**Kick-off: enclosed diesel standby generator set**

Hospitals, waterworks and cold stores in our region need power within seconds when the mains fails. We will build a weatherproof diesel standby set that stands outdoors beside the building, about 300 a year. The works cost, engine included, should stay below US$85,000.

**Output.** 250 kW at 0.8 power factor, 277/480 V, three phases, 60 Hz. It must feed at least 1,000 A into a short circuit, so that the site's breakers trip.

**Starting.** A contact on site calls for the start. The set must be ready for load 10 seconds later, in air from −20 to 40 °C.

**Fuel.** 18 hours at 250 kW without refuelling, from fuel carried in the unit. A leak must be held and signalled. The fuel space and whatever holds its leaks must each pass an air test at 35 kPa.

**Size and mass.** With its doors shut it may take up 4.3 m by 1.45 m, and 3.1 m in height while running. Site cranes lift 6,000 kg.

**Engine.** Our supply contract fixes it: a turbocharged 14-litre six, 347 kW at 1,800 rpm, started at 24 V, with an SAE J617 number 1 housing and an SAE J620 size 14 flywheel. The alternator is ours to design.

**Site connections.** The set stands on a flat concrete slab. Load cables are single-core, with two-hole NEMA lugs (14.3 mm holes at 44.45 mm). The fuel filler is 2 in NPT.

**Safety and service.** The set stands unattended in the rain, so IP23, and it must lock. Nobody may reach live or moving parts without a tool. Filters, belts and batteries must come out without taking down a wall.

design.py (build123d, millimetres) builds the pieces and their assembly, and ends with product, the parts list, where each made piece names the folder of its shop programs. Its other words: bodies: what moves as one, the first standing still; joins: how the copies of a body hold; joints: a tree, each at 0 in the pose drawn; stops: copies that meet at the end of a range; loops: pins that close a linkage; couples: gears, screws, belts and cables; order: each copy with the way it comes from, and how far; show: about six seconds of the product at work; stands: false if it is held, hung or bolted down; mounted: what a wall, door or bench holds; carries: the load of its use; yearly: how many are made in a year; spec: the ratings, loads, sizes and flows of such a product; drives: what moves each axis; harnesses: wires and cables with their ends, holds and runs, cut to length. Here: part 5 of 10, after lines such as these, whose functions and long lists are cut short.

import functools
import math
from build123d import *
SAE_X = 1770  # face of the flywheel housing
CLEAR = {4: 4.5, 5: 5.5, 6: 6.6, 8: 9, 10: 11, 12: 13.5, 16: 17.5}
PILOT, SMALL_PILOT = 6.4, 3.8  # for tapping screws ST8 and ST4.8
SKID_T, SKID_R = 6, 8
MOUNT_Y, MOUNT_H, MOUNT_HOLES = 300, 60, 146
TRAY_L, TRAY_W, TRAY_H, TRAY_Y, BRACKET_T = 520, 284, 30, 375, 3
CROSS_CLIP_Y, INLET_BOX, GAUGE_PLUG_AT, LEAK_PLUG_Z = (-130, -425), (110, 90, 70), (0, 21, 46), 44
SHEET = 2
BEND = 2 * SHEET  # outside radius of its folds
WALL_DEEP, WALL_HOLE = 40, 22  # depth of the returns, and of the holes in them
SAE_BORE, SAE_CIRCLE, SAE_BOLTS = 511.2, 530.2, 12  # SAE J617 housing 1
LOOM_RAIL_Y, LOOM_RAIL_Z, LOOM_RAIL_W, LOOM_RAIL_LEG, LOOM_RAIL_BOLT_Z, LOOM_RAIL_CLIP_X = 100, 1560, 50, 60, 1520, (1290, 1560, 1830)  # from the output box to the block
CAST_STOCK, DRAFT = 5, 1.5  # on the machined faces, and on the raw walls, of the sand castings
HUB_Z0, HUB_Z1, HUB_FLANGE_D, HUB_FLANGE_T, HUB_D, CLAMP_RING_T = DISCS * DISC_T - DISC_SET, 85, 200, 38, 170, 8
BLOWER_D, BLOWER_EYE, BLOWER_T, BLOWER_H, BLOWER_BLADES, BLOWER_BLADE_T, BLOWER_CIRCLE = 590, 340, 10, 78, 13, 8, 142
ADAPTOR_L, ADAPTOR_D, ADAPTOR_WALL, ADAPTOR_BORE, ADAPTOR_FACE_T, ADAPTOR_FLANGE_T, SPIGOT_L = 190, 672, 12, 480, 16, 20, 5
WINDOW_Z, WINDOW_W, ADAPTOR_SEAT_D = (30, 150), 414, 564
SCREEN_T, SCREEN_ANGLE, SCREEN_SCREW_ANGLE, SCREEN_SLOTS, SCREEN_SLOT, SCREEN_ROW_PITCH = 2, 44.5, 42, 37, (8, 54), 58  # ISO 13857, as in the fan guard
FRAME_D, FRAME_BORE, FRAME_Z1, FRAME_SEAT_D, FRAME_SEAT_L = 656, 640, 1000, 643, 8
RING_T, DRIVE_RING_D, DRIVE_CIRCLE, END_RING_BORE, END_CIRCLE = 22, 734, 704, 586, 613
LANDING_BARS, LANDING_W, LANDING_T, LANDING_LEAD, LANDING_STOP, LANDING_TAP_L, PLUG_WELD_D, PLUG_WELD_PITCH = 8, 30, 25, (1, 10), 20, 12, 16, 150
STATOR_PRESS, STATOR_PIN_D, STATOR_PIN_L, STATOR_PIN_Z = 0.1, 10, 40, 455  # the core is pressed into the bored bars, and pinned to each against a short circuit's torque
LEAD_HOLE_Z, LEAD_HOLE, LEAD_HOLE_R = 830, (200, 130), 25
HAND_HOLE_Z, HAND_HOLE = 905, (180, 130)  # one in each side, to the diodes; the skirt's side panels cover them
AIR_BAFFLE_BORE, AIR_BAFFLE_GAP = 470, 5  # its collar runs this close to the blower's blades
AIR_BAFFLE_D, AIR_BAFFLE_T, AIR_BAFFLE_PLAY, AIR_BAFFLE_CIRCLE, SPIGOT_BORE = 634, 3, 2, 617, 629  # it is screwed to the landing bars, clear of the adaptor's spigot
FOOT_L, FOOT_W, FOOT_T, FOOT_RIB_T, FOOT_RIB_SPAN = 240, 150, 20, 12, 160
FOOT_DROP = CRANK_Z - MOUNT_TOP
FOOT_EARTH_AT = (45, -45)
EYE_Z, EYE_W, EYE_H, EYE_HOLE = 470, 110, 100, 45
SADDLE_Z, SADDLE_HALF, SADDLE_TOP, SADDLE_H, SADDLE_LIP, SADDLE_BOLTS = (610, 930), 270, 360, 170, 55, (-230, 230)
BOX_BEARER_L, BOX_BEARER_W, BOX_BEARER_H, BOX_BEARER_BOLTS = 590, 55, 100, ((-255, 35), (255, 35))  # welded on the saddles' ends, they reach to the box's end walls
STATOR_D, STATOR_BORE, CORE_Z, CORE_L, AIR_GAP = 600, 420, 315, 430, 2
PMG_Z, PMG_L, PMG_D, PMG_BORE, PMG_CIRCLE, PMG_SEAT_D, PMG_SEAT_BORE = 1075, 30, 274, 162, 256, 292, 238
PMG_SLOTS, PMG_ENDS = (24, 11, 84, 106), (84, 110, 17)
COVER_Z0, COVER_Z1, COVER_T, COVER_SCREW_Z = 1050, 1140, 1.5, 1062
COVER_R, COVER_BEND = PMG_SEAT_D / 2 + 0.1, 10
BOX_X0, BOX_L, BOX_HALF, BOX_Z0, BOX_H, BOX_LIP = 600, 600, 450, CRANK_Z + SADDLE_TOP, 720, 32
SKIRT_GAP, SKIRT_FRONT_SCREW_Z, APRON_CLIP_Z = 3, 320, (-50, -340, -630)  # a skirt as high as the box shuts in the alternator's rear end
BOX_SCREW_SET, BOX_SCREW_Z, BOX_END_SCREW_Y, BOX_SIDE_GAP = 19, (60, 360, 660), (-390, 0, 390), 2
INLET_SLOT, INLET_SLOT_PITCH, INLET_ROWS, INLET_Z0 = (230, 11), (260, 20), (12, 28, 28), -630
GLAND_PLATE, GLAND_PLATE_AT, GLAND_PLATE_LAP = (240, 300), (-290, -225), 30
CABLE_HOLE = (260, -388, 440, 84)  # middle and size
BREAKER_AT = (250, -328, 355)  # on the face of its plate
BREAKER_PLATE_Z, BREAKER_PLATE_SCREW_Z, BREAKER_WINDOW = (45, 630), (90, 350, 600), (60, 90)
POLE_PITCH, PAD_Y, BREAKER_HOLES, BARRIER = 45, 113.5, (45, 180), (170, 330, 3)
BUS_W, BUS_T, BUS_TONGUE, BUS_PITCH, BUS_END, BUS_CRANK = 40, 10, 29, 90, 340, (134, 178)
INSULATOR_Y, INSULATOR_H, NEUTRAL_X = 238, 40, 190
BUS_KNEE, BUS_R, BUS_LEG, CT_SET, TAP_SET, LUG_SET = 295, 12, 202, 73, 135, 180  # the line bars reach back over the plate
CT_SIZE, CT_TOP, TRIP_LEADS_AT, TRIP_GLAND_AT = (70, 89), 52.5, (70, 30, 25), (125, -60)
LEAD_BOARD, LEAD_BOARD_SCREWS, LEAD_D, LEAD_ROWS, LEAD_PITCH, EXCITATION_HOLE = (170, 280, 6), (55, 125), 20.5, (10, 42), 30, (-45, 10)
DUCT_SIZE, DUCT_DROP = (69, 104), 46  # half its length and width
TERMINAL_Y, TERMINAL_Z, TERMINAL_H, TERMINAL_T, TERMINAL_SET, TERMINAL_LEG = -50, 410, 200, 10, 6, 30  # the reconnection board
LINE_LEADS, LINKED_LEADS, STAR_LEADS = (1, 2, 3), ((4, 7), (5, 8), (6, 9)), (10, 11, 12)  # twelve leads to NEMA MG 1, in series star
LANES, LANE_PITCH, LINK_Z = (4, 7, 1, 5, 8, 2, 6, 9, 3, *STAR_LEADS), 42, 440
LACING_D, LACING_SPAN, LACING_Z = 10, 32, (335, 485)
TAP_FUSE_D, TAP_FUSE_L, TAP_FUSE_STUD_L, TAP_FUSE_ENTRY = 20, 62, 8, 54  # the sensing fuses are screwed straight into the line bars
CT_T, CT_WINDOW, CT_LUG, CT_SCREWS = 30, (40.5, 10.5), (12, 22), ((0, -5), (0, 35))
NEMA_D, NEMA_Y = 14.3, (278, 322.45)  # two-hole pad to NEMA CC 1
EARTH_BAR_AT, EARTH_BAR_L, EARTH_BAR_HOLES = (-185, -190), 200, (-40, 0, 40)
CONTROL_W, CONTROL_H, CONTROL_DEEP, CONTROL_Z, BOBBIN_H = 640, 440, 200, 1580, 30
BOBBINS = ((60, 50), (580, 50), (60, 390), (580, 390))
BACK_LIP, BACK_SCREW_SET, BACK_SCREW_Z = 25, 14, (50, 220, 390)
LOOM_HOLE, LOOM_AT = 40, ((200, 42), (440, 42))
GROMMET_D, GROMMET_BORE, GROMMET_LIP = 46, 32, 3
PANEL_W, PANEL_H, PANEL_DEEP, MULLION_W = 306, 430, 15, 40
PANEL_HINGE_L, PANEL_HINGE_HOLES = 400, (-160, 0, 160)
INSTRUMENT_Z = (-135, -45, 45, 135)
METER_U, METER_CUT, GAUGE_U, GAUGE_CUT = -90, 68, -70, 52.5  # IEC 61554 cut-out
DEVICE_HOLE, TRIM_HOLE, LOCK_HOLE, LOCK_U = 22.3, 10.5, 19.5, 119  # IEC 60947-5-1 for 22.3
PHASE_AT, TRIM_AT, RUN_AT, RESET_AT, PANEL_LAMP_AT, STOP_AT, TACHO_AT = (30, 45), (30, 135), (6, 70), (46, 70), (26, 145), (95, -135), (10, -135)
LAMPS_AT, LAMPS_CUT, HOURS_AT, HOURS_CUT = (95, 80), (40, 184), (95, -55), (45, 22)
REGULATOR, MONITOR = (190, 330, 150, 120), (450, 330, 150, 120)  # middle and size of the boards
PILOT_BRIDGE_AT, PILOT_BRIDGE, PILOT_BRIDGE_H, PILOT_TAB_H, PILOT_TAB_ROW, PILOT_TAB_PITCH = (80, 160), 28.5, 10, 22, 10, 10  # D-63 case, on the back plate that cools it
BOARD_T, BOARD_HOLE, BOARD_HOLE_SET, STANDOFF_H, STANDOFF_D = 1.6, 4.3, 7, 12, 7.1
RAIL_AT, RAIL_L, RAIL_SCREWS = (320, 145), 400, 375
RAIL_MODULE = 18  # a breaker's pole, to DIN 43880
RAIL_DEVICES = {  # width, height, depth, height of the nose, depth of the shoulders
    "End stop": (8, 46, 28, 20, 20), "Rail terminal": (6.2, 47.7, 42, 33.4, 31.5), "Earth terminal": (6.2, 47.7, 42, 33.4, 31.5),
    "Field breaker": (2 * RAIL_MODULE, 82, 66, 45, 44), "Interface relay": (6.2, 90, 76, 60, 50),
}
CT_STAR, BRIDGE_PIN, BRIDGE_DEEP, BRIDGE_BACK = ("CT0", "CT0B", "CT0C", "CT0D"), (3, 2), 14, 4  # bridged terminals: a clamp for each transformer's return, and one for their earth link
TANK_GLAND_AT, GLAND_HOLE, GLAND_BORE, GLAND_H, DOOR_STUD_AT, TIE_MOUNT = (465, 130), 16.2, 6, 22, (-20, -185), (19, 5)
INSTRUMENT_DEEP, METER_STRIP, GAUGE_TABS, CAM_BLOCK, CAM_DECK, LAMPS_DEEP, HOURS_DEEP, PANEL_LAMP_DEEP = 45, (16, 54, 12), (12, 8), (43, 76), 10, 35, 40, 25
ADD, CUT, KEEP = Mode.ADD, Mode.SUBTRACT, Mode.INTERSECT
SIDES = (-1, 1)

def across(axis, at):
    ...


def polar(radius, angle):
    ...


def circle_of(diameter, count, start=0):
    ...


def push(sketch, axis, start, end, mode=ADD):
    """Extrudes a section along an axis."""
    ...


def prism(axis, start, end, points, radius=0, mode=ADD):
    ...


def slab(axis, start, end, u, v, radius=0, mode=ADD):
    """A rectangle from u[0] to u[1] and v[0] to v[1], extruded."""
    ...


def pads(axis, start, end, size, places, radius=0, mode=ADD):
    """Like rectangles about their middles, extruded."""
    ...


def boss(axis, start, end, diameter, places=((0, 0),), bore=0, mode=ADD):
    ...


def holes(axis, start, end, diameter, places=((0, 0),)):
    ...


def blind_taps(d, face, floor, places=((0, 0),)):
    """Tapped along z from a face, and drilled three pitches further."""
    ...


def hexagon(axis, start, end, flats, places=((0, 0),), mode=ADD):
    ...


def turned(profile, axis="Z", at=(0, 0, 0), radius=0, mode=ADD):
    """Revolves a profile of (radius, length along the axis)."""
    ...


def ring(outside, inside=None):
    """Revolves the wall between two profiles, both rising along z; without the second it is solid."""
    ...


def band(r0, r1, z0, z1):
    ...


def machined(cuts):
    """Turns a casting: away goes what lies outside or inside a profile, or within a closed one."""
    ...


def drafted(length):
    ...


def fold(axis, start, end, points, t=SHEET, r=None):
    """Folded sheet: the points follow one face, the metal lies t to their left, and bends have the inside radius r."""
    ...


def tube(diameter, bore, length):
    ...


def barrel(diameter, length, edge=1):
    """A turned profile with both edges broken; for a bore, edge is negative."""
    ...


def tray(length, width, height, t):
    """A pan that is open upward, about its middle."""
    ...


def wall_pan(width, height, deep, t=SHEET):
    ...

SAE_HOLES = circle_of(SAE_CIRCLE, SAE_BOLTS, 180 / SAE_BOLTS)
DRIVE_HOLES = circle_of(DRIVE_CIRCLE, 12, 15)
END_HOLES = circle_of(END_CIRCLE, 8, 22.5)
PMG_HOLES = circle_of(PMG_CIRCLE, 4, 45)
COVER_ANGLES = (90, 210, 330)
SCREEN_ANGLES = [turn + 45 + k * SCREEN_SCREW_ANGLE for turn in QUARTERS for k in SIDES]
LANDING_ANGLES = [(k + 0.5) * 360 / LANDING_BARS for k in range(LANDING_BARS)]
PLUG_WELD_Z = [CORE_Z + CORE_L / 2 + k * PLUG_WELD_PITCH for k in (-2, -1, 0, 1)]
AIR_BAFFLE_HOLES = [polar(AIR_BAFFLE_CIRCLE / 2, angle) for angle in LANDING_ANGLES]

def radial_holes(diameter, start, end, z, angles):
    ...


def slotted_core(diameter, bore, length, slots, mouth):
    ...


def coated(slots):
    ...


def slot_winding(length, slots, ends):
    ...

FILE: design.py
def make_pmg_stator_core():
    with BuildPart() as core:
        slotted_core(PMG_D, PMG_BORE, PMG_L, PMG_SLOTS, (PMG_BORE / 2 - 1, PMG_SLOTS[2] + 1))
        holes("Z", 0, PMG_L, CLEAR[6], PMG_HOLES)
    return core.part


def make_pmg_winding():
    return slot_winding(PMG_L, coated(PMG_SLOTS), PMG_ENDS)


COVER_INSIDE = [(COVER_R, COVER_Z0), (COVER_R, COVER_Z1 - COVER_T, COVER_BEND), (0, COVER_Z1 - COVER_T)]


def make_pmg_cover():
    with BuildPart() as cover:
        ring([(COVER_R + COVER_T, COVER_Z0), (COVER_R + COVER_T, COVER_Z1, COVER_BEND + COVER_T), (0, COVER_Z1)], COVER_INSIDE)
        radial_holes(CLEAR[5], COVER_R - 2, COVER_R + 4, COVER_SCREW_Z, COVER_ANGLES)
    return cover.part


ADAPTOR_NECK, ADAPTOR_RAW = ADAPTOR_L - ADAPTOR_FLANGE_T, (-SPIGOT_L - CAST_STOCK, ADAPTOR_L + SPIGOT_L + CAST_STOCK)
ADAPTOR_THROAT, ADAPTOR_FLOOR, ADAPTOR_IN = BLOWER_D / 2 + 10, ADAPTOR_FACE_T + 3, ADAPTOR_D / 2 - ADAPTOR_WALL
ADAPTOR_SKIN = [(ADAPTOR_D / 2 + CAST_STOCK - 1, ADAPTOR_RAW[0]), (ADAPTOR_D / 2 + CAST_STOCK - 1 + drafted(ADAPTOR_NECK), ADAPTOR_NECK - CAST_STOCK, 6),
                (DRIVE_RING_D / 2 + CAST_STOCK - 1, ADAPTOR_NECK - CAST_STOCK), (DRIVE_RING_D / 2 + CAST_STOCK, ADAPTOR_RAW[1])]
ADAPTOR_CORE = [(ADAPTOR_BORE / 2 - CAST_STOCK, ADAPTOR_RAW[0]), (ADAPTOR_BORE / 2 - CAST_STOCK, ADAPTOR_FLOOR), (ADAPTOR_IN - drafted(ADAPTOR_NECK), ADAPTOR_FLOOR, 8), (ADAPTOR_IN, ADAPTOR_NECK, 8),
                (ADAPTOR_THROAT - CAST_STOCK, ADAPTOR_NECK), (ADAPTOR_THROAT - CAST_STOCK, ADAPTOR_RAW[1])]
ADAPTOR_CUTS = [
    ("groove", band(0, DRIVE_RING_D / 2, ADAPTOR_RAW[0] - 1, -SPIGOT_L)),
    ("groove", band(0, DRIVE_RING_D / 2 + 2 * CAST_STOCK, ADAPTOR_L + SPIGOT_L, ADAPTOR_RAW[1] + 1)),
    ("outside", [(SAE_BORE / 2 - 1, -SPIGOT_L), (SAE_BORE / 2 - 0.05, 1 - SPIGOT_L), (SAE_BORE / 2 - 0.05, 0), (ADAPTOR_D / 2, 0), (ADAPTOR_D / 2, ADAPTOR_NECK - 2), (ADAPTOR_D / 2 + 2, ADAPTOR_NECK), (DRIVE_RING_D / 2, ADAPTOR_NECK),
                 (DRIVE_RING_D / 2, ADAPTOR_L), (FRAME_SEAT_D / 2 - 0.05, ADAPTOR_L), *barrel(FRAME_SEAT_D - 0.1, ADAPTOR_L + SPIGOT_L)[2:]]),
    ("inside", [(ADAPTOR_BORE / 2, -SPIGOT_L), (ADAPTOR_BORE / 2, ADAPTOR_FACE_T), (ADAPTOR_SEAT_D / 2, ADAPTOR_FACE_T), (ADAPTOR_SEAT_D / 2 + 4, ADAPTOR_FLOOR + 1)]),
    ("inside", [(ADAPTOR_THROAT, ADAPTOR_NECK - 1), (ADAPTOR_THROAT, ADAPTOR_L + 1), (SPIGOT_BORE / 2, ADAPTOR_L + 1), (SPIGOT_BORE / 2, ADAPTOR_L + SPIGOT_L)]),
]


def adaptor_casting():
    with BuildPart() as casting:
        ring(ADAPTOR_SKIN, ADAPTOR_CORE)
        with BuildSketch(*[Plane.XZ.rotated((0, 0, side * 45)) for side in SIDES]):  # air outlets, and the way to the coupling's bolts
            with Locations((0, sum(WINDOW_Z) / 2)):
                RectangleRounded(WINDOW_W, WINDOW_Z[1] - WINDOW_Z[0], 15)
        extrude(amount=ADAPTOR_D, both=True, mode=CUT)
    return casting.part


def make_adaptor():
    with BuildPart() as adaptor:
        add(adaptor_casting())
        machined(ADAPTOR_CUTS)
        holes("Z", 0, ADAPTOR_FACE_T, CLEAR[10], SAE_HOLES)
        holes("Z", ADAPTOR_NECK, ADAPTOR_L, CLEAR[12], DRIVE_HOLES)
        radial_holes(6, ADAPTOR_THROAT, ADAPTOR_D / 2 + 1, sum(WINDOW_Z) / 2, SCREEN_ANGLES)  # M6
    return adaptor.part


def make_outlet_screen():
    r, middle = ADAPTOR_D / 2, sum(WINDOW_Z) / 2
    with BuildPart() as screen:
        with BuildSketch(Plane.XZ.rotated((0, 0, -SCREEN_ANGLE))):
            with Locations((r + SCREEN_T / 2, middle)):
                Rectangle(SCREEN_T, WINDOW_Z[1] - WINDOW_Z[0] + 12)
        revolve(axis=Axis.Z, revolution_arc=2 * SCREEN_ANGLE)
        with Locations(*[(0, 0, middle + side * SCREEN_ROW_PITCH / 2) for side in SIDES]):
            with PolarLocations(r, SCREEN_SLOTS, 5 - SCREEN_SCREW_ANGLE, 2 * SCREEN_SCREW_ANGLE - 10, endpoint=True):
                Box(10, *SCREEN_SLOT, mode=CUT)
        radial_holes(CLEAR[6], r - 2, r + 4, middle, [k * SCREEN_SCREW_ANGLE for k in SIDES])
    return screen.part


AIR_BAFFLE_Z, AIR_COLLAR_Z = ADAPTOR_L + SPIGOT_L + AIR_BAFFLE_PLAY, HUB_Z1 + BLOWER_H + AIR_BAFFLE_GAP

def make_air_baffle():
    """It parts the blower's outlet from its inlet, so that the air is drawn over the stator's back and end turns."""
    with BuildPart() as baffle:
        boss("Z", 0, AIR_BAFFLE_T, AIR_BAFFLE_D, bore=AIR_BAFFLE_BORE)
        holes("Z", 0, AIR_BAFFLE_T, CLEAR[5], AIR_BAFFLE_HOLES)
    return baffle.part


def make_baffle_collar():
    return tube(AIR_BAFFLE_BORE + 2 * SHEET, AIR_BAFFLE_BORE, AIR_BAFFLE_Z - AIR_COLLAR_Z)


def make_stator_frame():
    with BuildPart() as frame:
        boss("Z", ADAPTOR_L, FRAME_Z1, FRAME_D, bore=FRAME_BORE)
        pads("Y", 0, FRAME_D, LEAD_HOLE, [(0, LEAD_HOLE_Z)], LEAD_HOLE_R, CUT)
        pads("X", -FRAME_D, FRAME_D, HAND_HOLE, [(0, HAND_HOLE_Z)], LEAD_HOLE_R, CUT)
        holes("Z", ADAPTOR_L, ADAPTOR_L + FRAME_SEAT_L, FRAME_SEAT_D)
        for z in PLUG_WELD_Z:
            radial_holes(PLUG_WELD_D, FRAME_BORE / 2 - 1, FRAME_D / 2 + 1, z, LANDING_ANGLES)
        radial_holes(STATOR_PIN_D, FRAME_BORE / 2 - 1, FRAME_D / 2 + 1, STATOR_PIN_Z, LANDING_ANGLES)
    return frame.part


def make_drive_end_ring():
    with BuildPart() as flange:
        boss("Z", 0, RING_T, DRIVE_RING_D, bore=FRAME_D)
        holes("Z", 0, RING_T, 12, DRIVE_HOLES)  # M12
    return flange.part


def make_bearing_end_ring():
    with BuildPart() as flange:
        boss("Z", 0, RING_T, FRAME_BORE, bore=END_RING_BORE)
        holes("Z", 0, RING_T, 10, END_HOLES)  # M10
    return flange.part


LANDING_Z0, LANDING_Z1 = AIR_BAFFLE_Z + AIR_BAFFLE_T, CORE_Z + CORE_L + LANDING_STOP
LANDING_BACK, LANDING_BORE = math.sqrt(FRAME_BORE**2 - LANDING_W**2) / 2, STATOR_D - STATOR_PRESS
LANDING_MOUTH = [(LANDING_BORE / 2 + LANDING_LEAD[0], LANDING_Z0), (LANDING_BORE / 2 + LANDING_LEAD[0], CORE_Z - LANDING_LEAD[1]), (LANDING_BORE / 2, CORE_Z)]


def make_landing_bar():
    """Plug welded in the frame and bored with its registers: a lead-in, the core's seat and a shoulder. Cooling air passes between the bars."""
    with BuildPart() as bar:
        slab("Z", LANDING_Z0, LANDING_Z1, (LANDING_BACK - LANDING_T, LANDING_BACK), (-LANDING_W / 2, LANDING_W / 2))
        machined([("inside", [*LANDING_MOUTH, (LANDING_BORE / 2, CORE_Z + CORE_L)])])
        holes("X", 0, FRAME_D / 2, STATOR_PIN_D, [(0, STATOR_PIN_Z)])
        blind_taps(5, LANDING_Z0, LANDING_Z0 + LANDING_TAP_L, [(AIR_BAFFLE_CIRCLE / 2, 0)])
    return bar.part


def make_stator_pin():
    with BuildPart() as pin:
        boss("Z", 0, STATOR_PIN_L, STATOR_PIN_D, bore=0.6 * STATOR_PIN_D)
        slab("Z", 0, STATOR_PIN_L, (0, STATOR_PIN_D), (-0.5, 0.5), mode=CUT)
    return pin.part


def make_foot_plate():
    with BuildPart() as plate:
        pads("Z", 0, FOOT_T, (FOOT_L, FOOT_W), [(0, 0)], 10)
        holes("Z", 0, FOOT_T, CLEAR[16])
        holes("Z", 0, FOOT_T, 10, [FOOT_EARTH_AT])  # M10
    return plate.part


def make_foot_rib():
    low, inner, outer = FOOT_T - FOOT_DROP, MOUNT_Y - FOOT_W / 2 + 8, MOUNT_Y + FOOT_W / 2 - 8
    with BuildPart() as rib:
        prism("X", -FOOT_RIB_T / 2, FOOT_RIB_T / 2, [(inner, low), (outer, low), (outer, low + 30), (FRAME_D / 2 + 10, -60), (inner, -60)])
        holes("X", -FOOT_RIB_T, FOOT_RIB_T, FRAME_D)
    return rib.part


def make_lifting_eye():
    top = FRAME_D / 2 + EYE_H - EYE_W / 2
    with BuildPart() as eye:
        slab("X", -FOOT_T / 2, FOOT_T / 2, (-EYE_W / 2, EYE_W / 2), (0, top))
        boss("X", -FOOT_T / 2, FOOT_T / 2, EYE_W, [(0, top)])
        holes("X", -FOOT_T, FOOT_T, FRAME_D)
        holes("X", -FOOT_T, FOOT_T, EYE_HOLE, [(0, top)])
    return eye.part


def make_box_saddle():
    with BuildPart() as saddle:
        fold("Y", -SADDLE_HALF, SADDLE_HALF, [(SADDLE_LIP - 20, SADDLE_TOP - SADDLE_H), (SADDLE_LIP - 20, SADDLE_TOP), (-20, SADDLE_TOP)], SKID_T, SKID_R)
        holes("X", 0, SADDLE_LIP, FRAME_D)
        holes("Z", SADDLE_TOP - SKID_T, SADDLE_TOP, 10, [(0, y) for y in SADDLE_BOLTS])  # M10
    return saddle.part


def make_box_bearer():
    with BuildPart() as bearer:
        fold("X", -BOX_BEARER_L / 2, BOX_BEARER_L / 2, [(BOX_BEARER_W, 0), (0, 0), (0, -BOX_BEARER_H)], SKID_T, SKID_R)
        holes("Z", -SKID_T, 0, 10, BOX_BEARER_BOLTS)  # M10
    return bearer.part


# Output box: from the middle of its rear lower edge
BOX_BOLTS = [(SAE_X - z - BOX_X0, y) for z in SADDLE_Z for y in SADDLE_BOLTS] + [(BOX_L / 2 + x, side * (SADDLE_HALF + y)) for x, y in BOX_BEARER_BOLTS for side in SIDES]
BOX_IN = BOX_HALF - SHEET
BOBBIN_HOLES = [(CONTROL_W / 2 - u, CONTROL_Z - BOX_Z0 + z) for u, z in BOBBINS]
PLATE_SCREWS = [(BREAKER_AT[1] + BOX_SCREW_SET, z) for z in BREAKER_PLATE_SCREW_Z]
BREAKER_SCREWS = [(i * BREAKER_HOLES[0] / 2, k * BREAKER_HOLES[1] / 2) for i in SIDES for k in SIDES]
INSULATORS = [(x, k * INSULATOR_Y) for k in (1, -1) for x in (-BUS_PITCH, 0, BUS_PITCH, NEUTRAL_X)]
EARTH_BAR_BOLTS = [(EARTH_BAR_AT[0], EARTH_BAR_AT[1] + k * (EARTH_BAR_L / 2 - 20)) for k in SIDES]
LEADS_X = SAE_X - LEAD_HOLE_Z
LEAD_BOARD_HOLES = [(i * LEAD_BOARD_SCREWS[0], k * LEAD_BOARD_SCREWS[1]) for i in SIDES for k in SIDES]
LEAD_BOARD_TAPS = [(LEADS_X - BOX_X0 - BOX_L / 2 + x, y) for x, y in LEAD_BOARD_HOLES]
MAIN_LEADS = [(x, side * (k - 2.5) * LEAD_PITCH) for x, side in zip(LEAD_ROWS, SIDES) for k in range(6)]
LOOM_EXIT = (LOOM_RAIL_Y + 17, LOOM_RAIL_Z + 30 - BOX_Z0)
SKIRT_REAR_SCREWS = [(y, BOX_SCREW_SET) for y in BOX_END_SCREW_Y]
SKIRT_FRONT_SCREWS = [(y, z) for y in BOX_END_SCREW_Y[::2] for z in (BOX_SCREW_SET, SKIRT_FRONT_SCREW_Z)]
GLAND_PLATE_SCREWS = [(i * (GLAND_PLATE[0] - GLAND_PLATE_LAP) / 2, k * (GLAND_PLATE[1] - GLAND_PLATE_LAP) / 2) for i in SIDES for k in (-1, 0, 1)]
LANE_X = {lead: BREAKER_AT[0] + NEUTRAL_X + (k - LANES.index(STAR_LEADS[0])) * LANE_PITCH for k, lead in enumerate(LANES)}
TERMINAL_SCREWS = [(x, TERMINAL_Z + k * (TERMINAL_H / 2 - BOX_SCREW_SET)) for x in (SHEET + BOX_SCREW_SET, BOX_L - SHEET - BOX_SCREW_SET) for k in SIDES]


def make_lead_board():
    """It closes the hole over the stator and keeps the leads apart."""
    t = LEAD_BOARD[2]
    with BuildPart() as board:
        pads("Z", 0, t, LEAD_BOARD[:2], [(0, 0)], 12)
        holes("Z", 0, t, CLEAR[6], LEAD_BOARD_HOLES)
        holes("Z", 0, t, LEAD_D, MAIN_LEADS)
        holes("Z", 0, t, EXCITATION_HOLE[1], [(EXCITATION_HOLE[0], 0)])
    return board.part


def make_lead_duct():
    """One half of the collar between the stator frame and the box."""
    x, y = DUCT_SIZE
    with BuildPart() as duct:
        fold("Z", SADDLE_TOP - DUCT_DROP, SADDLE_TOP, [(0, -y), (x, -y), (x, y), (0, y)])
        holes("X", x - SHEET, x, FRAME_D)
    return duct.part


def make_terminal_board():
    y = (TERMINAL_Y - TERMINAL_T, TERMINAL_Y)
    with BuildPart() as board:
        pads("Y", *y, (BOX_L - 2 * TERMINAL_SET, TERMINAL_H), [(BOX_L / 2, TERMINAL_Z)], 8)
        holes("Y", *y, CLEAR[8], TERMINAL_SCREWS)
        holes("Y", *y, CLEAR[12], [(x, LINK_Z) for lead, x in LANE_X.items() if lead not in LINE_LEADS])
        holes("Y", *y, LACING_D, [(LANE_X[lead] + k * LACING_SPAN / 2, z) for lead in LINE_LEADS for k in SIDES for z in LACING_Z])
    return board.part


def make_terminal_bracket():
    with BuildPart() as bracket:
        fold("Z", -TERMINAL_H / 2, TERMINAL_H / 2, [(TERMINAL_LEG, 0), (0, 0), (0, -TERMINAL_LEG)], BRACKET_T)
        holes("Y", -BRACKET_T, 0, CLEAR[8], [(BOX_SCREW_SET, z - TERMINAL_Z) for _, z in TERMINAL_SCREWS[:2]])
    return bracket.part


def stud_row(count):
    slab("Y", 0, BUS_T, (-BUS_W / 2, (count - 1) * LANE_PITCH + BUS_W / 2), (-BUS_W / 2, BUS_W / 2))
    holes("Y", 0, BUS_T, CLEAR[12], [(k * LANE_PITCH, 0) for k in range(count)])


def make_series_link():
    with BuildPart() as link:
        stud_row(2)
        fillet(link.edges().filter_by(Axis.Y).filter_by(lambda edge: abs(edge.center().Z) > CLEAR[12]), 5)
    return link.part


def make_star_bar():
    """From the board's three star terminals up to the neutral bar."""
    rise, reach = BREAKER_AT[2] + BUS_KNEE + BUS_T - LINK_Z, BREAKER_AT[1] - INSULATOR_H + LUG_SET - TERMINAL_Y
    with BuildPart() as bar:
        fold("X", -BUS_W / 2, BUS_W / 2, [(reach - BUS_W / 2, rise), (0, rise), (0, 0)], BUS_T, BUS_R)
        stud_row(len(STAR_LEADS))
        holes("Z", rise, rise + BUS_T, CLEAR[12], [(0, reach)])
    return bar.part


def make_box_floor():
    with BuildPart() as floor:
        tray(BOX_L - 2 * SHEET, 2 * (BOX_IN - 2 * SHEET), BOX_LIP, BRACKET_T)
        holes("Z", 0, BRACKET_T, CLEAR[10], [(x - BOX_L / 2, y) for x, y in BOX_BOLTS])
        pads("Z", 0, BRACKET_T, LEAD_HOLE[::-1], [(LEADS_X - BOX_X0 - BOX_L / 2, 0)], LEAD_HOLE_R, CUT)
        holes("Z", 0, BRACKET_T, 6, LEAD_BOARD_TAPS)  # M6
        pads("Z", 0, BRACKET_T, CABLE_HOLE[2:], [(CABLE_HOLE[0] - BOX_L / 2, CABLE_HOLE[1])], 15, CUT)
        holes("X", -BOX_L / 2, BOX_L / 2, CLEAR[8], [(y, BOX_SCREW_SET) for y in BOX_END_SCREW_Y])
    return floor.part


def make_box_lid():
    with BuildPart() as lid:
        tray(BOX_L - 2 * SHEET, 2 * (BOX_IN - 2 * SHEET), BOX_LIP, SHEET)
        holes("X", -BOX_L / 2, BOX_L / 2, PILOT, [(y, BOX_SCREW_SET) for y in BOX_END_SCREW_Y])
    return lid.part


def box_wall(skirt_screws):
    fold("Z", -BOX_H, BOX_H, [(BOX_LIP, BOX_IN), (0, BOX_IN), (0, -BOX_IN), (BOX_LIP, -BOX_IN)])
    holes("Y", -BOX_IN, BOX_IN, PILOT, [(BOX_SCREW_SET, z - drop) for z in BOX_SCREW_Z for drop in (0, BOX_H)])
    holes("X", 0, SHEET, CLEAR[8], [(y, z) for y in BOX_END_SCREW_Y for z in (BOX_SCREW_SET, BOX_H - BOX_SCREW_SET)] + [(y, z - BOX_H) for y, z in skirt_screws])


def make_box_front():
    with BuildPart() as wall:
        box_wall(SKIRT_FRONT_SCREWS)
        with BuildSketch(across("X", 0)):  # it straddles the stator frame
            with Locations((0, -BOX_H)):
                SlotCenterToCenter(2 * (BOX_H - SADDLE_TOP), FRAME_D + 2 * SKIRT_GAP, rotation=90)
        extrude(amount=SHEET, mode=CUT)
        holes("X", 0, SHEET, CLEAR[8], [(-y, z) for y, z in [*PLATE_SCREWS, (LOOM_RAIL_Y, LOOM_RAIL_BOLT_Z - BOX_Z0)]])
        holes("X", 0, SHEET, LOOM_HOLE, [(-LOOM_EXIT[0], LOOM_EXIT[1])])
    return wall.part


def make_box_rear():
    """Its slotted apron guards the alternator's air inlet."""
    with BuildPart() as wall:
        box_wall(SKIRT_REAR_SCREWS)
        holes("X", 0, SHEET, CLEAR[8], PLATE_SCREWS + BOBBIN_HOLES)
        holes("X", 0, SHEET, LOOM_HOLE, [(CONTROL_W / 2 - u, CONTROL_Z - BOX_Z0 + z) for u, z in LOOM_AT])
        holes("X", 0, SHEET, SMALL_PILOT, [(CROSS_CLIP_Y[0], z) for z in APRON_CLIP_Z] + [(GLAND_PLATE_AT[0] + y, GLAND_PLATE_AT[1] + z) for y, z in GLAND_PLATE_SCREWS])
        pads("X", 0, SHEET, INLET_SLOT, [(i * INLET_SLOT_PITCH[0], INLET_Z0 + k * INLET_SLOT_PITCH[1]) for i, rows in enumerate(INLET_ROWS, -1) for k in range(rows)], mode=CUT)
        pads("X", 0, SHEET, [size - 2 * GLAND_PLATE_LAP for size in GLAND_PLATE], [GLAND_PLATE_AT], 10, CUT)
    return wall.part


def make_skirt_floor():
    """Its tall front lip closes the lower half of the ring round the stator frame."""
    x, y, high = BOX_L / 2 - SHEET, BOX_IN - 2 * SHEET, BOX_H - SADDLE_TOP
    with BuildPart() as floor:
        fold("X", BEND - x, x - BEND, [(-y, BOX_LIP), (-y, 0), (y, 0), (y, BOX_LIP)])
        fold("Y", BEND - y, y - BEND, [(-x, BOX_LIP), (-x, 0), (x, 0), (x, high)])
        holes("X", x - SHEET, x, FRAME_D + 2 * SKIRT_GAP, [(0, high)])
        holes("X", x - SHEET, x, PILOT, SKIRT_FRONT_SCREWS)
        holes("X", -x, SHEET - x, PILOT, SKIRT_REAR_SCREWS)
    return floor.part


def make_gland_plate():
    """Drilled on site for the load cables; of aluminium, which single cores do not heat."""
    with BuildPart() as plate:
        pads("X", -BRACKET_T, 0, GLAND_PLATE, [(0, 0)], 8)
        holes("X", -BRACKET_T, 0, CLEAR[5], GLAND_PLATE_SCREWS)
    return plate.part


BOX_SIDE_SCREWS = [(x, z) for x in (BOX_SCREW_SET, BOX_L - BOX_SCREW_SET) for z in BOX_SCREW_Z]


def make_box_side():
    with BuildPart() as side:
        slab("Y", 0, SHEET, (0, BOX_L), (BOX_SIDE_GAP / 2, BOX_H - BOX_SIDE_GAP / 2), 5)
        holes("Y", 0, SHEET, CLEAR[8], BOX_SIDE_SCREWS)
    return side.part


def make_breaker_cover():
    with BuildPart() as cover:
        add(make_box_side())
        pads("Y", 0, SHEET, BREAKER_WINDOW, [(BREAKER_AT[0], BREAKER_AT[2])], 4, CUT)
    return cover.part


def make_breaker_plate():
    """About the middle of the breaker, on its face."""
    x0, x1 = SHEET - BREAKER_AT[0], BOX_L - SHEET - BREAKER_AT[0]
    with BuildPart() as plate:
        fold("Y", *(z - BREAKER_AT[2] for z in BREAKER_PLATE_Z), [(x1, -BOX_LIP), (x1, 0), (x0, 0), (x0, -BOX_LIP)], BRACKET_T)
        holes("X", x0, x1, CLEAR[8], [(z - BREAKER_AT[2], -BOX_SCREW_SET) for z in BREAKER_PLATE_SCREW_Z])
        holes("Z", -BRACKET_T, 0, 5, BREAKER_SCREWS)  # M5
        holes("Z", -BRACKET_T, 0, CLEAR[8], INSULATORS + EARTH_BAR_BOLTS)
        holes("Z", -BRACKET_T, 0, GLAND_HOLE, [TRIP_GLAND_AT])
    return plate.part


def make_breaker_barrier():
    with BuildPart() as barrier:
        pads("Z", 0, BARRIER[2], BARRIER[:2], [(0, 0)], 5)
        holes("Z", 0, BARRIER[2], CLEAR[5], BREAKER_SCREWS)
    return barrier.part


PADS = [(i * POLE_PITCH, k * PAD_Y) for k in (1, -1) for i in (-1, 0, 1)]
TOGGLE_Z, TOGGLE_SWING = 80, 30


def make_breaker_case():
    with BuildPart() as case:
        pads("Z", 0, 110, (140, 255), [(0, 0)])
        pads("Z", 37, 110, (31.5, 28.2), [(x, math.copysign(113.5, y)) for x, y in PADS], mode=CUT)  # terminal pockets, over silvered pads
        holes("Z", 19, 37, 10, PADS)
        holes("Z", 0, 110, 5.4, BREAKER_SCREWS)
        holes("X", TRIP_LEADS_AT[0] - 10, TRIP_LEADS_AT[0], 4, [(TRIP_LEADS_AT[1] + side * 3, TRIP_LEADS_AT[2]) for side in SIDES])  # terminals of the shunt trip
        reach = 6 / math.cos(math.radians(TOGGLE_SWING / 2))
        spread = (110 - TOGGLE_Z) * math.tan(math.radians(TOGGLE_SWING / 2))
        prism("X", -11.1, 11.1, [(-reach, TOGGLE_Z), (reach, TOGGLE_Z), (reach + spread, 110), (-reach - spread, 110)], mode=CUT)
        holes("X", -11.1, 11.1, 24.1, [(0, TOGGLE_Z)])
    return case.part


def make_breaker_toggle():
    with BuildPart() as toggle:
        boss("X", -11, 11, 24)
        slab("X", -11, 11, (-6, 6), (0, 56), 3)
    return toggle.part


def load_pad(x, way=1):
    holes("Z", 0, BUS_T, NEMA_D, [(x, way * y) for y in NEMA_Y])


def line_leg(x, start):
    fold("X", x - BUS_W / 2, x + BUS_W / 2, [(start, 0), (BUS_KNEE, 0), (BUS_KNEE, -BUS_LEG)], BUS_T, BUS_R)
    holes("Y", BUS_KNEE, BUS_KNEE + BUS_T, CLEAR[12], [(x, -LUG_SET)])


def phase_bar(pole, line=False):
    pad, x, end = pole * POLE_PITCH, pole * BUS_PITCH, INSULATOR_Y if line else BUS_END
    left, right = ([(pad + k * BUS_TONGUE / 2, PAD_Y - 13), (pad + k * BUS_TONGUE / 2, BUS_CRANK[0]), (x + k * BUS_W / 2, BUS_CRANK[1]), (x + k * BUS_W / 2, end)] for k in SIDES)
    with BuildPart() as bar:
        prism("Z", 0, BUS_T, right + left[::-1])
        if line:
            line_leg(x, end)
            holes("Y", BUS_KNEE, BUS_KNEE + BUS_T, 5, [(x, -TAP_SET)])  # M5
        else:
            load_pad(x)
        holes("Z", 0, BUS_T, CLEAR[10], [(pad, PAD_Y)])
        holes("Z", 0, BUS_T, CLEAR[8], [(x, INSULATOR_Y)])
    return bar.part


def make_middle_phase_bar():
    return phase_bar(0)


def make_outer_phase_bar():
    return phase_bar(1)


def make_neutral_bar():
    with BuildPart() as bar:
        line_leg(0, -BUS_END)
        load_pad(0, -1)
        holes("Z", 0, BUS_T, CLEAR[8], [(0, way * INSULATOR_Y) for way in SIDES])
    return bar.part


def make_earth_bar():
    with BuildPart() as bar:
        pads("Z", 0, BUS_T, (BUS_W, EARTH_BAR_L), [(0, 0)])
        holes("Z", 0, BUS_T, CLEAR[8], [(0, y - EARTH_BAR_AT[1]) for _, y in EARTH_BAR_BOLTS])
        holes("Z", 0, BUS_T, 10, [(0, y) for y in EARTH_BAR_HOLES])  # M10
    return bar.part


def make_busbar_insulator():
    with BuildPart() as post:
        boss("Z", 0, INSULATOR_H, 32)
        prism("Z", 12, 28, circle_of(40, 8))
        holes("Z", 0, 14, 8)
        holes("Z", INSULATOR_H - 14, INSULATOR_H, 8)
    return post.part


def make_current_transformer():
    """Two screws in its lugs press the bar against the window's edge."""
    with BuildPart() as transformer:
        pads("Z", 0, CT_T, CT_SIZE, [(0, CT_TOP - CT_SIZE[1] / 2)])
        pads("Y", CT_TOP - 8, CT_TOP, (6, 6), [(side * 10, CT_T / 2) for side in SIDES], mode=CUT)  # secondary terminals
        pads("Z", 0, CT_T, CT_WINDOW, [(0, 0)], mode=CUT)
        holes("Z", 0, CT_T, 32.4)
        pads("Y", *CT_LUG, (14, 10), CT_SCREWS)
        holes("Y", *CT_LUG, 4, CT_SCREWS)
    return transformer.part


def make_sensing_fuse():
    with BuildPart() as holder:
        ring(barrel(TAP_FUSE_D, TAP_FUSE_L))
        hexagon("Z", 1, 9, TAP_FUSE_D + 2)
        shank(5, TAP_FUSE_STUD_L)
        pads("X", -TAP_FUSE_D / 2, 8 - TAP_FUSE_D / 2, (6, 6), [(0, TAP_FUSE_ENTRY)], mode=CUT)  # outgoing terminal
    return holder.part


# Control box
def board_holes(board):
    """The regulator has a fifth post among its screw terminals."""
    u, v = (size / 2 - BOARD_HOLE_SET for size in board[2:])
    return [(i * u, k * v) for i in SIDES for k in SIDES] + [(0, -v)] * (board == REGULATOR)


STANDOFFS = [(board[0] + u, board[1] + v) for board in (REGULATOR, MONITOR) for u, v in board_holes(board)]
RAIL_HOLES = [(RAIL_AT[0] + k * RAIL_SCREWS / 2, RAIL_AT[1]) for k in SIDES]


BACK_SCREWS = [(CONTROL_DEEP - BACK_SCREW_SET, z) for z in BACK_SCREW_Z]


def make_control_box():
    """The top and the two sides."""
    with BuildPart() as box:
        fold("Y", 0, CONTROL_DEEP, [(CONTROL_W, 0), (CONTROL_W, CONTROL_H), (0, CONTROL_H), (0, 0)])
        holes("X", 0, CONTROL_W, CLEAR[5], [(WALL_HOLE, CONTROL_H / 2 + z) for z in PANEL_HINGE_HOLES] + BACK_SCREWS)
    return box.part


def make_control_box_floor():
    with BuildPart() as floor:
        slab("Z", 0, SHEET, (SHEET, CONTROL_W - SHEET), (0, CONTROL_DEEP))
        holes("Z", 0, SHEET, GLAND_HOLE, [TANK_GLAND_AT])
    return floor.part


def make_control_box_back():
    left, right, lip = SHEET, CONTROL_W - SHEET, CONTROL_DEEP - BACK_LIP
    with BuildPart() as back:
        fold("Z", BEND, CONTROL_H - BEND, [(right, lip), (right, CONTROL_DEEP), (left, CONTROL_DEEP), (left, lip)])
        for diameter, places in ((CLEAR[8], BOBBINS), (LOOM_HOLE, LOOM_AT), (STANDOFF_D, STANDOFFS), (SMALL_PILOT, [*RAIL_HOLES, PILOT_BRIDGE_AT])):
            holes("Y", CONTROL_DEEP - SHEET, CONTROL_DEEP, diameter, places)
        holes("X", 0, CONTROL_W, SMALL_PILOT, BACK_SCREWS)
    return back.part


def make_control_mullion():
    with BuildPart() as mullion:
        slab("Y", 0, BRACKET_T, (-MULLION_W / 2, MULLION_W / 2), (SHEET, CONTROL_H - SHEET))
    return mullion.part


def device_holes(places):
    holes("Y", 0, SHEET, DEVICE_HOLE, places)
    pads("Y", 0, SHEET, (3.2, 4), [(u, z + 11) for u, z in places], mode=CUT)


def make_meter_door():
    with BuildPart() as door:
        wall_pan(PANEL_W, PANEL_H, PANEL_DEEP)
        pads("Y", 0, SHEET, (METER_CUT, METER_CUT), [(METER_U, z) for z in INSTRUMENT_Z], mode=CUT)
        device_holes([PHASE_AT])
        holes("Y", 0, SHEET, TRIM_HOLE, [TRIM_AT])
        holes("Y", 0, SHEET, LOCK_HOLE, [(LOCK_U, 0)])
    return door.part


GAUGES = [(GAUGE_U, z) for z in INSTRUMENT_Z] + [TACHO_AT]


def make_engine_door():
    with BuildPart() as door:
        wall_pan(PANEL_W, PANEL_H, PANEL_DEEP)
        holes("Y", 0, SHEET, GAUGE_CUT, GAUGES)
        device_holes([RUN_AT, RESET_AT, STOP_AT])
        holes("Y", 0, SHEET, DEVICE_HOLE, [PANEL_LAMP_AT])
        pads("Y", 0, SHEET, LAMPS_CUT, [LAMPS_AT], mode=CUT)
        pads("Y", 0, SHEET, HOURS_CUT, [HOURS_AT], mode=CUT)
        holes("Y", 0, SHEET, LOCK_HOLE, [(-LOCK_U, 0)])
    return door.part


def bare_board(board):
    with BuildPart() as laminate:
        pads("Z", 0, BOARD_T, board[2:], [(0, 0)])
        holes("Z", 0, BOARD_T, BOARD_HOLE, board_holes(board))
    return laminate.part


def make_regulator_board():
    return bare_board(REGULATOR)


def make_pilot_rectifier():
    """The pilot exciter's three phases come to the tabs at -y; the regulator's 270 V leave from those at +y."""
    with BuildPart() as bridge:
        pads("Z", 0, PILOT_BRIDGE_H, (PILOT_BRIDGE, PILOT_BRIDGE), [(0, 0)], 2)
        pads("Z", PILOT_BRIDGE_H, PILOT_TAB_H, (0.8, 6.3), [(k * PILOT_TAB_PITCH, -PILOT_TAB_ROW) for k in (-1, 0, 1)] + [(k * PILOT_TAB_PITCH, PILOT_TAB_ROW) for k in SIDES])
        holes("Z", 0, PILOT_BRIDGE_H, 5.2)
    return bridge.part


def make_monitor_board():
    return bare_board(MONITOR)


def make_din_rail():
    with BuildPart() as rail:  # IEC 60715, 35 x 7.5
        half = [(13.5, 0), (13.5, 6.5), (17.5, 6.5), (17.5, 7.5), (12.5, 7.5), (12.5, 1)]
        prism("X", -RAIL_L / 2, RAIL_L / 2, half + [(-y, z) for y, z in half[::-1]])
        with BuildSketch():
            with GridLocations(25, 0, RAIL_SCREWS // 25 + 1, 1):
                SlotOverall(15, 5.3)
        extrude(amount=1, mode=CUT)
    return rail.part


def rail_entry(piece):
    """From a rail device's middle to its wire entries: along it, and off its back."""
    _, high, _, _, shoulder = RAIL_DEVICES[piece]
    return high / 2, 0.55 * shoulder + 5.5


def rail_poles(piece):
    """From a rail device's middle to its poles, along the rail."""
    return [k * RAIL_MODULE / 2 for k in SIDES] if piece == "Field breaker" else [0]


def rail_device(piece):
    wide, high, deep, nose, shoulder = RAIL_DEVICES[piece]
    reach, level = rail_entry(piece)
    levels = {"End stop": (), "Interface relay": (level - 10, level, level + 10)}.get(piece, (level,))
    with BuildPart() as device:
        pads("Z", 0, shoulder + 5.5, (wide, high), [(0, 0)])
        pads("Z", 0, deep + 5.5, (wide, nose), [(0, 0)])
        pads("Z", 0, 5.5, (wide, 32), [(0, 0)], mode=CUT)
        pads("Z", 4.3, 5.5, (wide, 35.2), [(0, 0)], mode=CUT)
        for x in rail_poles(piece):
            for z in levels:
                pads("X", x - 2.2, x + 2.2, (16, 7), [(k * reach, z) for k in SIDES], mode=CUT)
            holes("Z", shoulder, deep + 5.5, 4.2, [(x, k * (reach - 12)) for k in SIDES])  # wells of the clamp screws
        if piece == "Rail terminal":
            pads("Z", deep + 5.5 - BRIDGE_DEEP, deep + 5.5, BRIDGE_PIN, [(0, 0)], mode=CUT)  # shaft for a plug-in bridge
        if wide > 10:
            pads("Z", deep + 5.5, deep + 12, (wide - 4, 8), [(0, 6)], 2)  # the breaker's toggle
    return device.part


def make_terminal_bridge():
    """From the back of the first terminal that it joins."""
    wide, _, deep, _, _ = RAIL_DEVICES["Rail terminal"]
    top = deep + 5.5
    with BuildPart() as bridge:
        slab("Z", top, top + BRIDGE_BACK, (-0.4 * wide, (len(CT_STAR) - 0.6) * wide), (-BRIDGE_BACK / 2, BRIDGE_BACK / 2))
        pads("Z", top - BRIDGE_DEEP + 1, top, BRIDGE_PIN, [(k * wide, 0) for k in range(len(CT_STAR))])
    return bridge.part


def dial(level, middle, radius, first, last, count):
    """The scale's ticks, and the needle at rest on the first."""
    with BuildSketch(mode=Mode.PRIVATE) as ticks:
        with Locations(middle):
            with PolarLocations(0.93 * radius, count, first, last - first, endpoint=True):
                Rectangle(0.14 * radius, 0.6)
    push(ticks.sketch, "Z", level - 0.3, level, CUT)
    needle = [polar(1, first + 90), polar(1, first - 90), polar(0.84 * radius, first)]
    prism("Z", level, level + 0.4, [(middle[0] + u, middle[1] + v) for u, v in needle])
    boss("Z", level, level + 0.5, 5, [middle])


def tabs(deep, count):
    """Flat tabs 6.3 x 0.8 to IEC 61210, in an upright row on an instrument's back."""
    pads("Z", -deep - GAUGE_TABS[1], -deep, (6.3, 0.8), [(0, (k - (count - 1) / 2) * GAUGE_TABS[0]) for k in range(count)])


def spring_catches(cut_w):
    """They snap out behind the door at both sides of a cut-out."""
    for side in SIDES:
        prism("Y", -5, 5, [(side * (cut_w / 2 - 1), -SHEET), (side * (cut_w / 2 + 0.5), -SHEET), (side * (cut_w / 2 - 1), -SHEET - 14)])


def make_panel_meter():
    with BuildPart() as meter:
        pads("Z", 0, 6, (72, 72), [(0, 0)])
        pads("Z", 5.5, 6, (57.6, 44.6), [(0, 5.8)], mode=CUT)
        dial(5.5, (0, -13), 36, 135, 45, 13)
        pads("Z", -INSTRUMENT_DEEP, 0, (METER_CUT - 1, METER_CUT - 1), [(0, 0)])
        pads("Z", -INSTRUMENT_DEEP - METER_STRIP[2], -INSTRUMENT_DEEP, METER_STRIP[:2], [(-METER_STRIP[0] / 2, 0)])  # five screw terminals
        pads("X", -8, 0, (5, 5), [(10 * k, -INSTRUMENT_DEEP - METER_STRIP[2] / 2) for k in range(-2, 3)], mode=CUT)
        spring_catches(METER_CUT)
    return meter.part


def make_engine_gauge():
    with BuildPart() as gauge:
        turned([(0, -INSTRUMENT_DEEP), (26, -INSTRUMENT_DEEP), (26, 0), (29.5, 0), (28, 6), (24, 6), (24, 4), (0, 4)])
        dial(4, (0, 0), 22, 210, -30, 13)
        tabs(INSTRUMENT_DEEP, 3)
    return gauge.part


def flush_unit(cut, deep, windows):
    with BuildPart() as unit:
        pads("Z", 0, 4, (cut[0] + 8, cut[1] + 8), [(0, 0)], 2)
        pads("Z", -deep, 0, (cut[0] - 0.4, cut[1] - 0.4), [(0, 0)])
        spring_catches(cut[0])
        pads("Z", 3.4, 4, (cut[0] - 8, 11), [(0, 15 * (k + 0.5 - windows / 2)) for k in range(windows)], mode=CUT)
        if windows > 1:
            pads("Z", -deep, 6 - deep, (11.4, 50.8), [(0, 0)], mode=CUT)  # header for a 13-way terminal plug, pitch 3.81
        else:
            tabs(deep, 2)
    return unit.part


def make_panel_lamp():
    """Its hood throws the light down on the instruments."""
    with BuildPart() as lamp:
        turned([(0, -PANEL_LAMP_DEEP), (11, -PANEL_LAMP_DEEP), (11, 0), (15, 0), (15, 3), (12, 4), (12, 28, 6), (0, 28)])
        slab("Z", 8, 21, (-12, 12), (-12, -2), mode=CUT)
        boss("Z", 8, 21, 20)
        spring_catches(DEVICE_HOLE)
        tabs(PANEL_LAMP_DEEP, 2)
    return lamp.part


def make_voltage_trimmer():
    with BuildPart() as trimmer:
        turned([(0, -20), (12, -20), (12, -SHEET), (5, -SHEET), (5, 8), (3, 8), (3, 16), (0, 16)])
        pads("Z", 14, 16, (6, 1), [(0, 0)], mode=CUT)
    return trimmer.part


def thin_nut(d, flats, high):
    with BuildPart() as nut:
        hexagon("Z", 0, high, flats)
        holes("Z", 0, high, d)
    return nut.part


LOCK_GRIP, LOCK_CAM_T, LOCK_SQUARE = PANEL_DEEP + BRACKET_T + 0.1, 2.5, 6


def make_panel_lock_body():
    with BuildPart() as body:
        turned([(5.05, 0.1 - LOCK_GRIP), (9.5, 0.1 - LOCK_GRIP), (9.5, 0), (13, 0), (12, 3), (5.05, 3)])
    return body.part


def make_panel_lock_knob():
    """There is 480 V behind the doors, so it takes a screwdriver to turn."""
    with BuildPart() as knob:
        turned([(0, -LOCK_GRIP), (5, -LOCK_GRIP), (5, 3.1), (10, 3.1), (10, 7), (0, 7)])
        pads("Z", 4.5, 7, (2, 20), [(0, 0)], mode=CUT)
        pads("Z", -LOCK_GRIP - 2, -LOCK_GRIP, (LOCK_SQUARE, LOCK_SQUARE), [(0, 0)])
        holes("Z", -LOCK_GRIP - 2, 8 - LOCK_GRIP, 4)
    return knob.part


def make_panel_lock_cam():
    with BuildPart() as cam:
        slab("Z", -LOCK_GRIP - LOCK_CAM_T, -LOCK_GRIP, (-7, 26), (-7, 7), 3)
        pads("Z", -LOCK_GRIP - LOCK_CAM_T, -LOCK_GRIP, (LOCK_SQUARE + 0.1, LOCK_SQUARE + 0.1), [(0, 0)], mode=CUT)
    return cam.part

def make_grommet(inside=GROMMET_BORE, hole=LOOM_HOLE, outside=GROMMET_D):
    bore, groove, rim, back = inside / 2, hole / 2, outside / 2, -SHEET - GROMMET_LIP
    with BuildPart() as grommet:
        turned([(bore, GROMMET_LIP), (rim, GROMMET_LIP), (rim, 0), (groove, 0), (groove, -SHEET), (rim, -SHEET), (rim, back), (bore, back)])
    return grommet.part


def make_cable_gland():
    with BuildPart() as gland:
        turned([(GLAND_BORE / 2, -10), (8, -10), (8, 16), (9, 16), (9, 19), (6, GLAND_H), (GLAND_BORE / 2, GLAND_H)])
        for z in (0, 11):
            hexagon("Z", z, z + 5, 19)
        holes("Z", 0, GLAND_H, GLAND_BORE)
    return gland.part


def make_tie_mount():
    """The tie passes along x, and the loom lies along y."""
    size, high = TIE_MOUNT
    with BuildPart() as mount:
        pads("Z", 0, 1.5, (size, size), [(0, 0)], 2)
        pads("Z", 1.5, high, (7, 9), [(0, 0)])
        pads("Z", 1.5, high - 1.5, (7, 5), [(0, 0)], mode=CUT)
    return mount.part


def make_weld_stud():
    with BuildPart() as stud:
        turned([(0, 0), (4, 0), (4, 1), (2.5, 1), (2.5, 12), (0, 12)])
    return stud.part


def make_bobbin_mount():
    with BuildPart() as bobbin:
        boss("Z", 0, BOBBIN_H, 40)
        holes("Z", 0, 14.5, 8)
        holes("Z", BOBBIN_H - 14.5, BOBBIN_H, 8)
    return bobbin.part


# Switches and the circlip, as sold
EMERGENCY_STOP_D = 22  # threaded body in the hole
EMERGENCY_STOP_COLLAR = 29.5  # collar diameter
EMERGENCY_STOP_COLLAR_H = 11  # collar height
EMERGENCY_STOP_HEAD = 40  # mushroom head diameter
EMERGENCY_STOP_HEAD_H = 19  # head height
EMERGENCY_STOP_RISE = 39  # head's top above the panel
EMERGENCY_STOP_TRAVEL = 5  # travel to the latch
EMERGENCY_STOP_PANEL = 2  # panel thickness that it is drawn for
EMERGENCY_STOP_MAX_PANEL = 5  # thickest panel
EMERGENCY_STOP_NUT = 29  # fixing ring diameter
EMERGENCY_STOP_NUT_H = 6  # fixing ring height
EMERGENCY_STOP_DEEP = 47  # depth behind the panel's front
EMERGENCY_STOP_BLOCK_W = 10  # width of one contact block
EMERGENCY_STOP_BLOCK_L = 38  # length of the contact blocks
EMERGENCY_STOP_BLOCKS = 2  # contact blocks side by side
EMERGENCY_STOP_SCREW = 5.5  # head of a terminal screw, turned from behind


def make_emergency_stop_body():
    with BuildPart() as body:
        Cylinder(EMERGENCY_STOP_COLLAR / 2, EMERGENCY_STOP_COLLAR_H, align=(Align.CENTER, Align.CENTER, Align.MIN))
        fillet(body.edges().group_by(Axis.Z)[-1], 1.2)
        Cylinder(EMERGENCY_STOP_D / 2, EMERGENCY_STOP_MAX_PANEL + EMERGENCY_STOP_NUT_H + 2, rotation=(180, 0, 0), align=(Align.CENTER, Align.CENTER, Align.MIN))
        with Locations((0, 0, EMERGENCY_STOP_COLLAR_H)):
            Cylinder(0.41 * EMERGENCY_STOP_D + 0.15, 2 * EMERGENCY_STOP_TRAVEL + 2, mode=Mode.SUBTRACT)  # the head's stem slides here
    return body.part


def make_emergency_stop_head():
    with BuildPart() as head:
        with Locations((0, 0, EMERGENCY_STOP_RISE - EMERGENCY_STOP_HEAD_H / 2)):
            Cylinder(EMERGENCY_STOP_HEAD / 2, EMERGENCY_STOP_HEAD_H)
        fillet(head.edges().group_by(Axis.Z)[-1], 0.5 * EMERGENCY_STOP_HEAD_H)
        fillet(head.edges().group_by(Axis.Z)[0], 1.5)
        with Locations((0, 0, EMERGENCY_STOP_COLLAR_H - 0.8)):
            Cylinder(0.41 * EMERGENCY_STOP_D, EMERGENCY_STOP_RISE - EMERGENCY_STOP_COLLAR_H - 2, align=(Align.CENTER, Align.CENTER, Align.MIN))
        with BuildSketch(Plane.XY.offset(EMERGENCY_STOP_RISE)):  # arrows that show the way to turn
            for a in (0, 120, 240):
                SlotArc(CenterArc((0, 0), 0.19 * EMERGENCY_STOP_HEAD, a, 60), 0.035 * EMERGENCY_STOP_HEAD)
                with Locations(Location((0.19 * EMERGENCY_STOP_HEAD * math.cos(math.radians(a)), 0.19 * EMERGENCY_STOP_HEAD * math.sin(math.radians(a)), 0), (0, 0, a + 30))):
                    RegularPolygon(0.07 * EMERGENCY_STOP_HEAD, 3)
        extrude(amount=-0.7, mode=Mode.SUBTRACT)
    return head.part
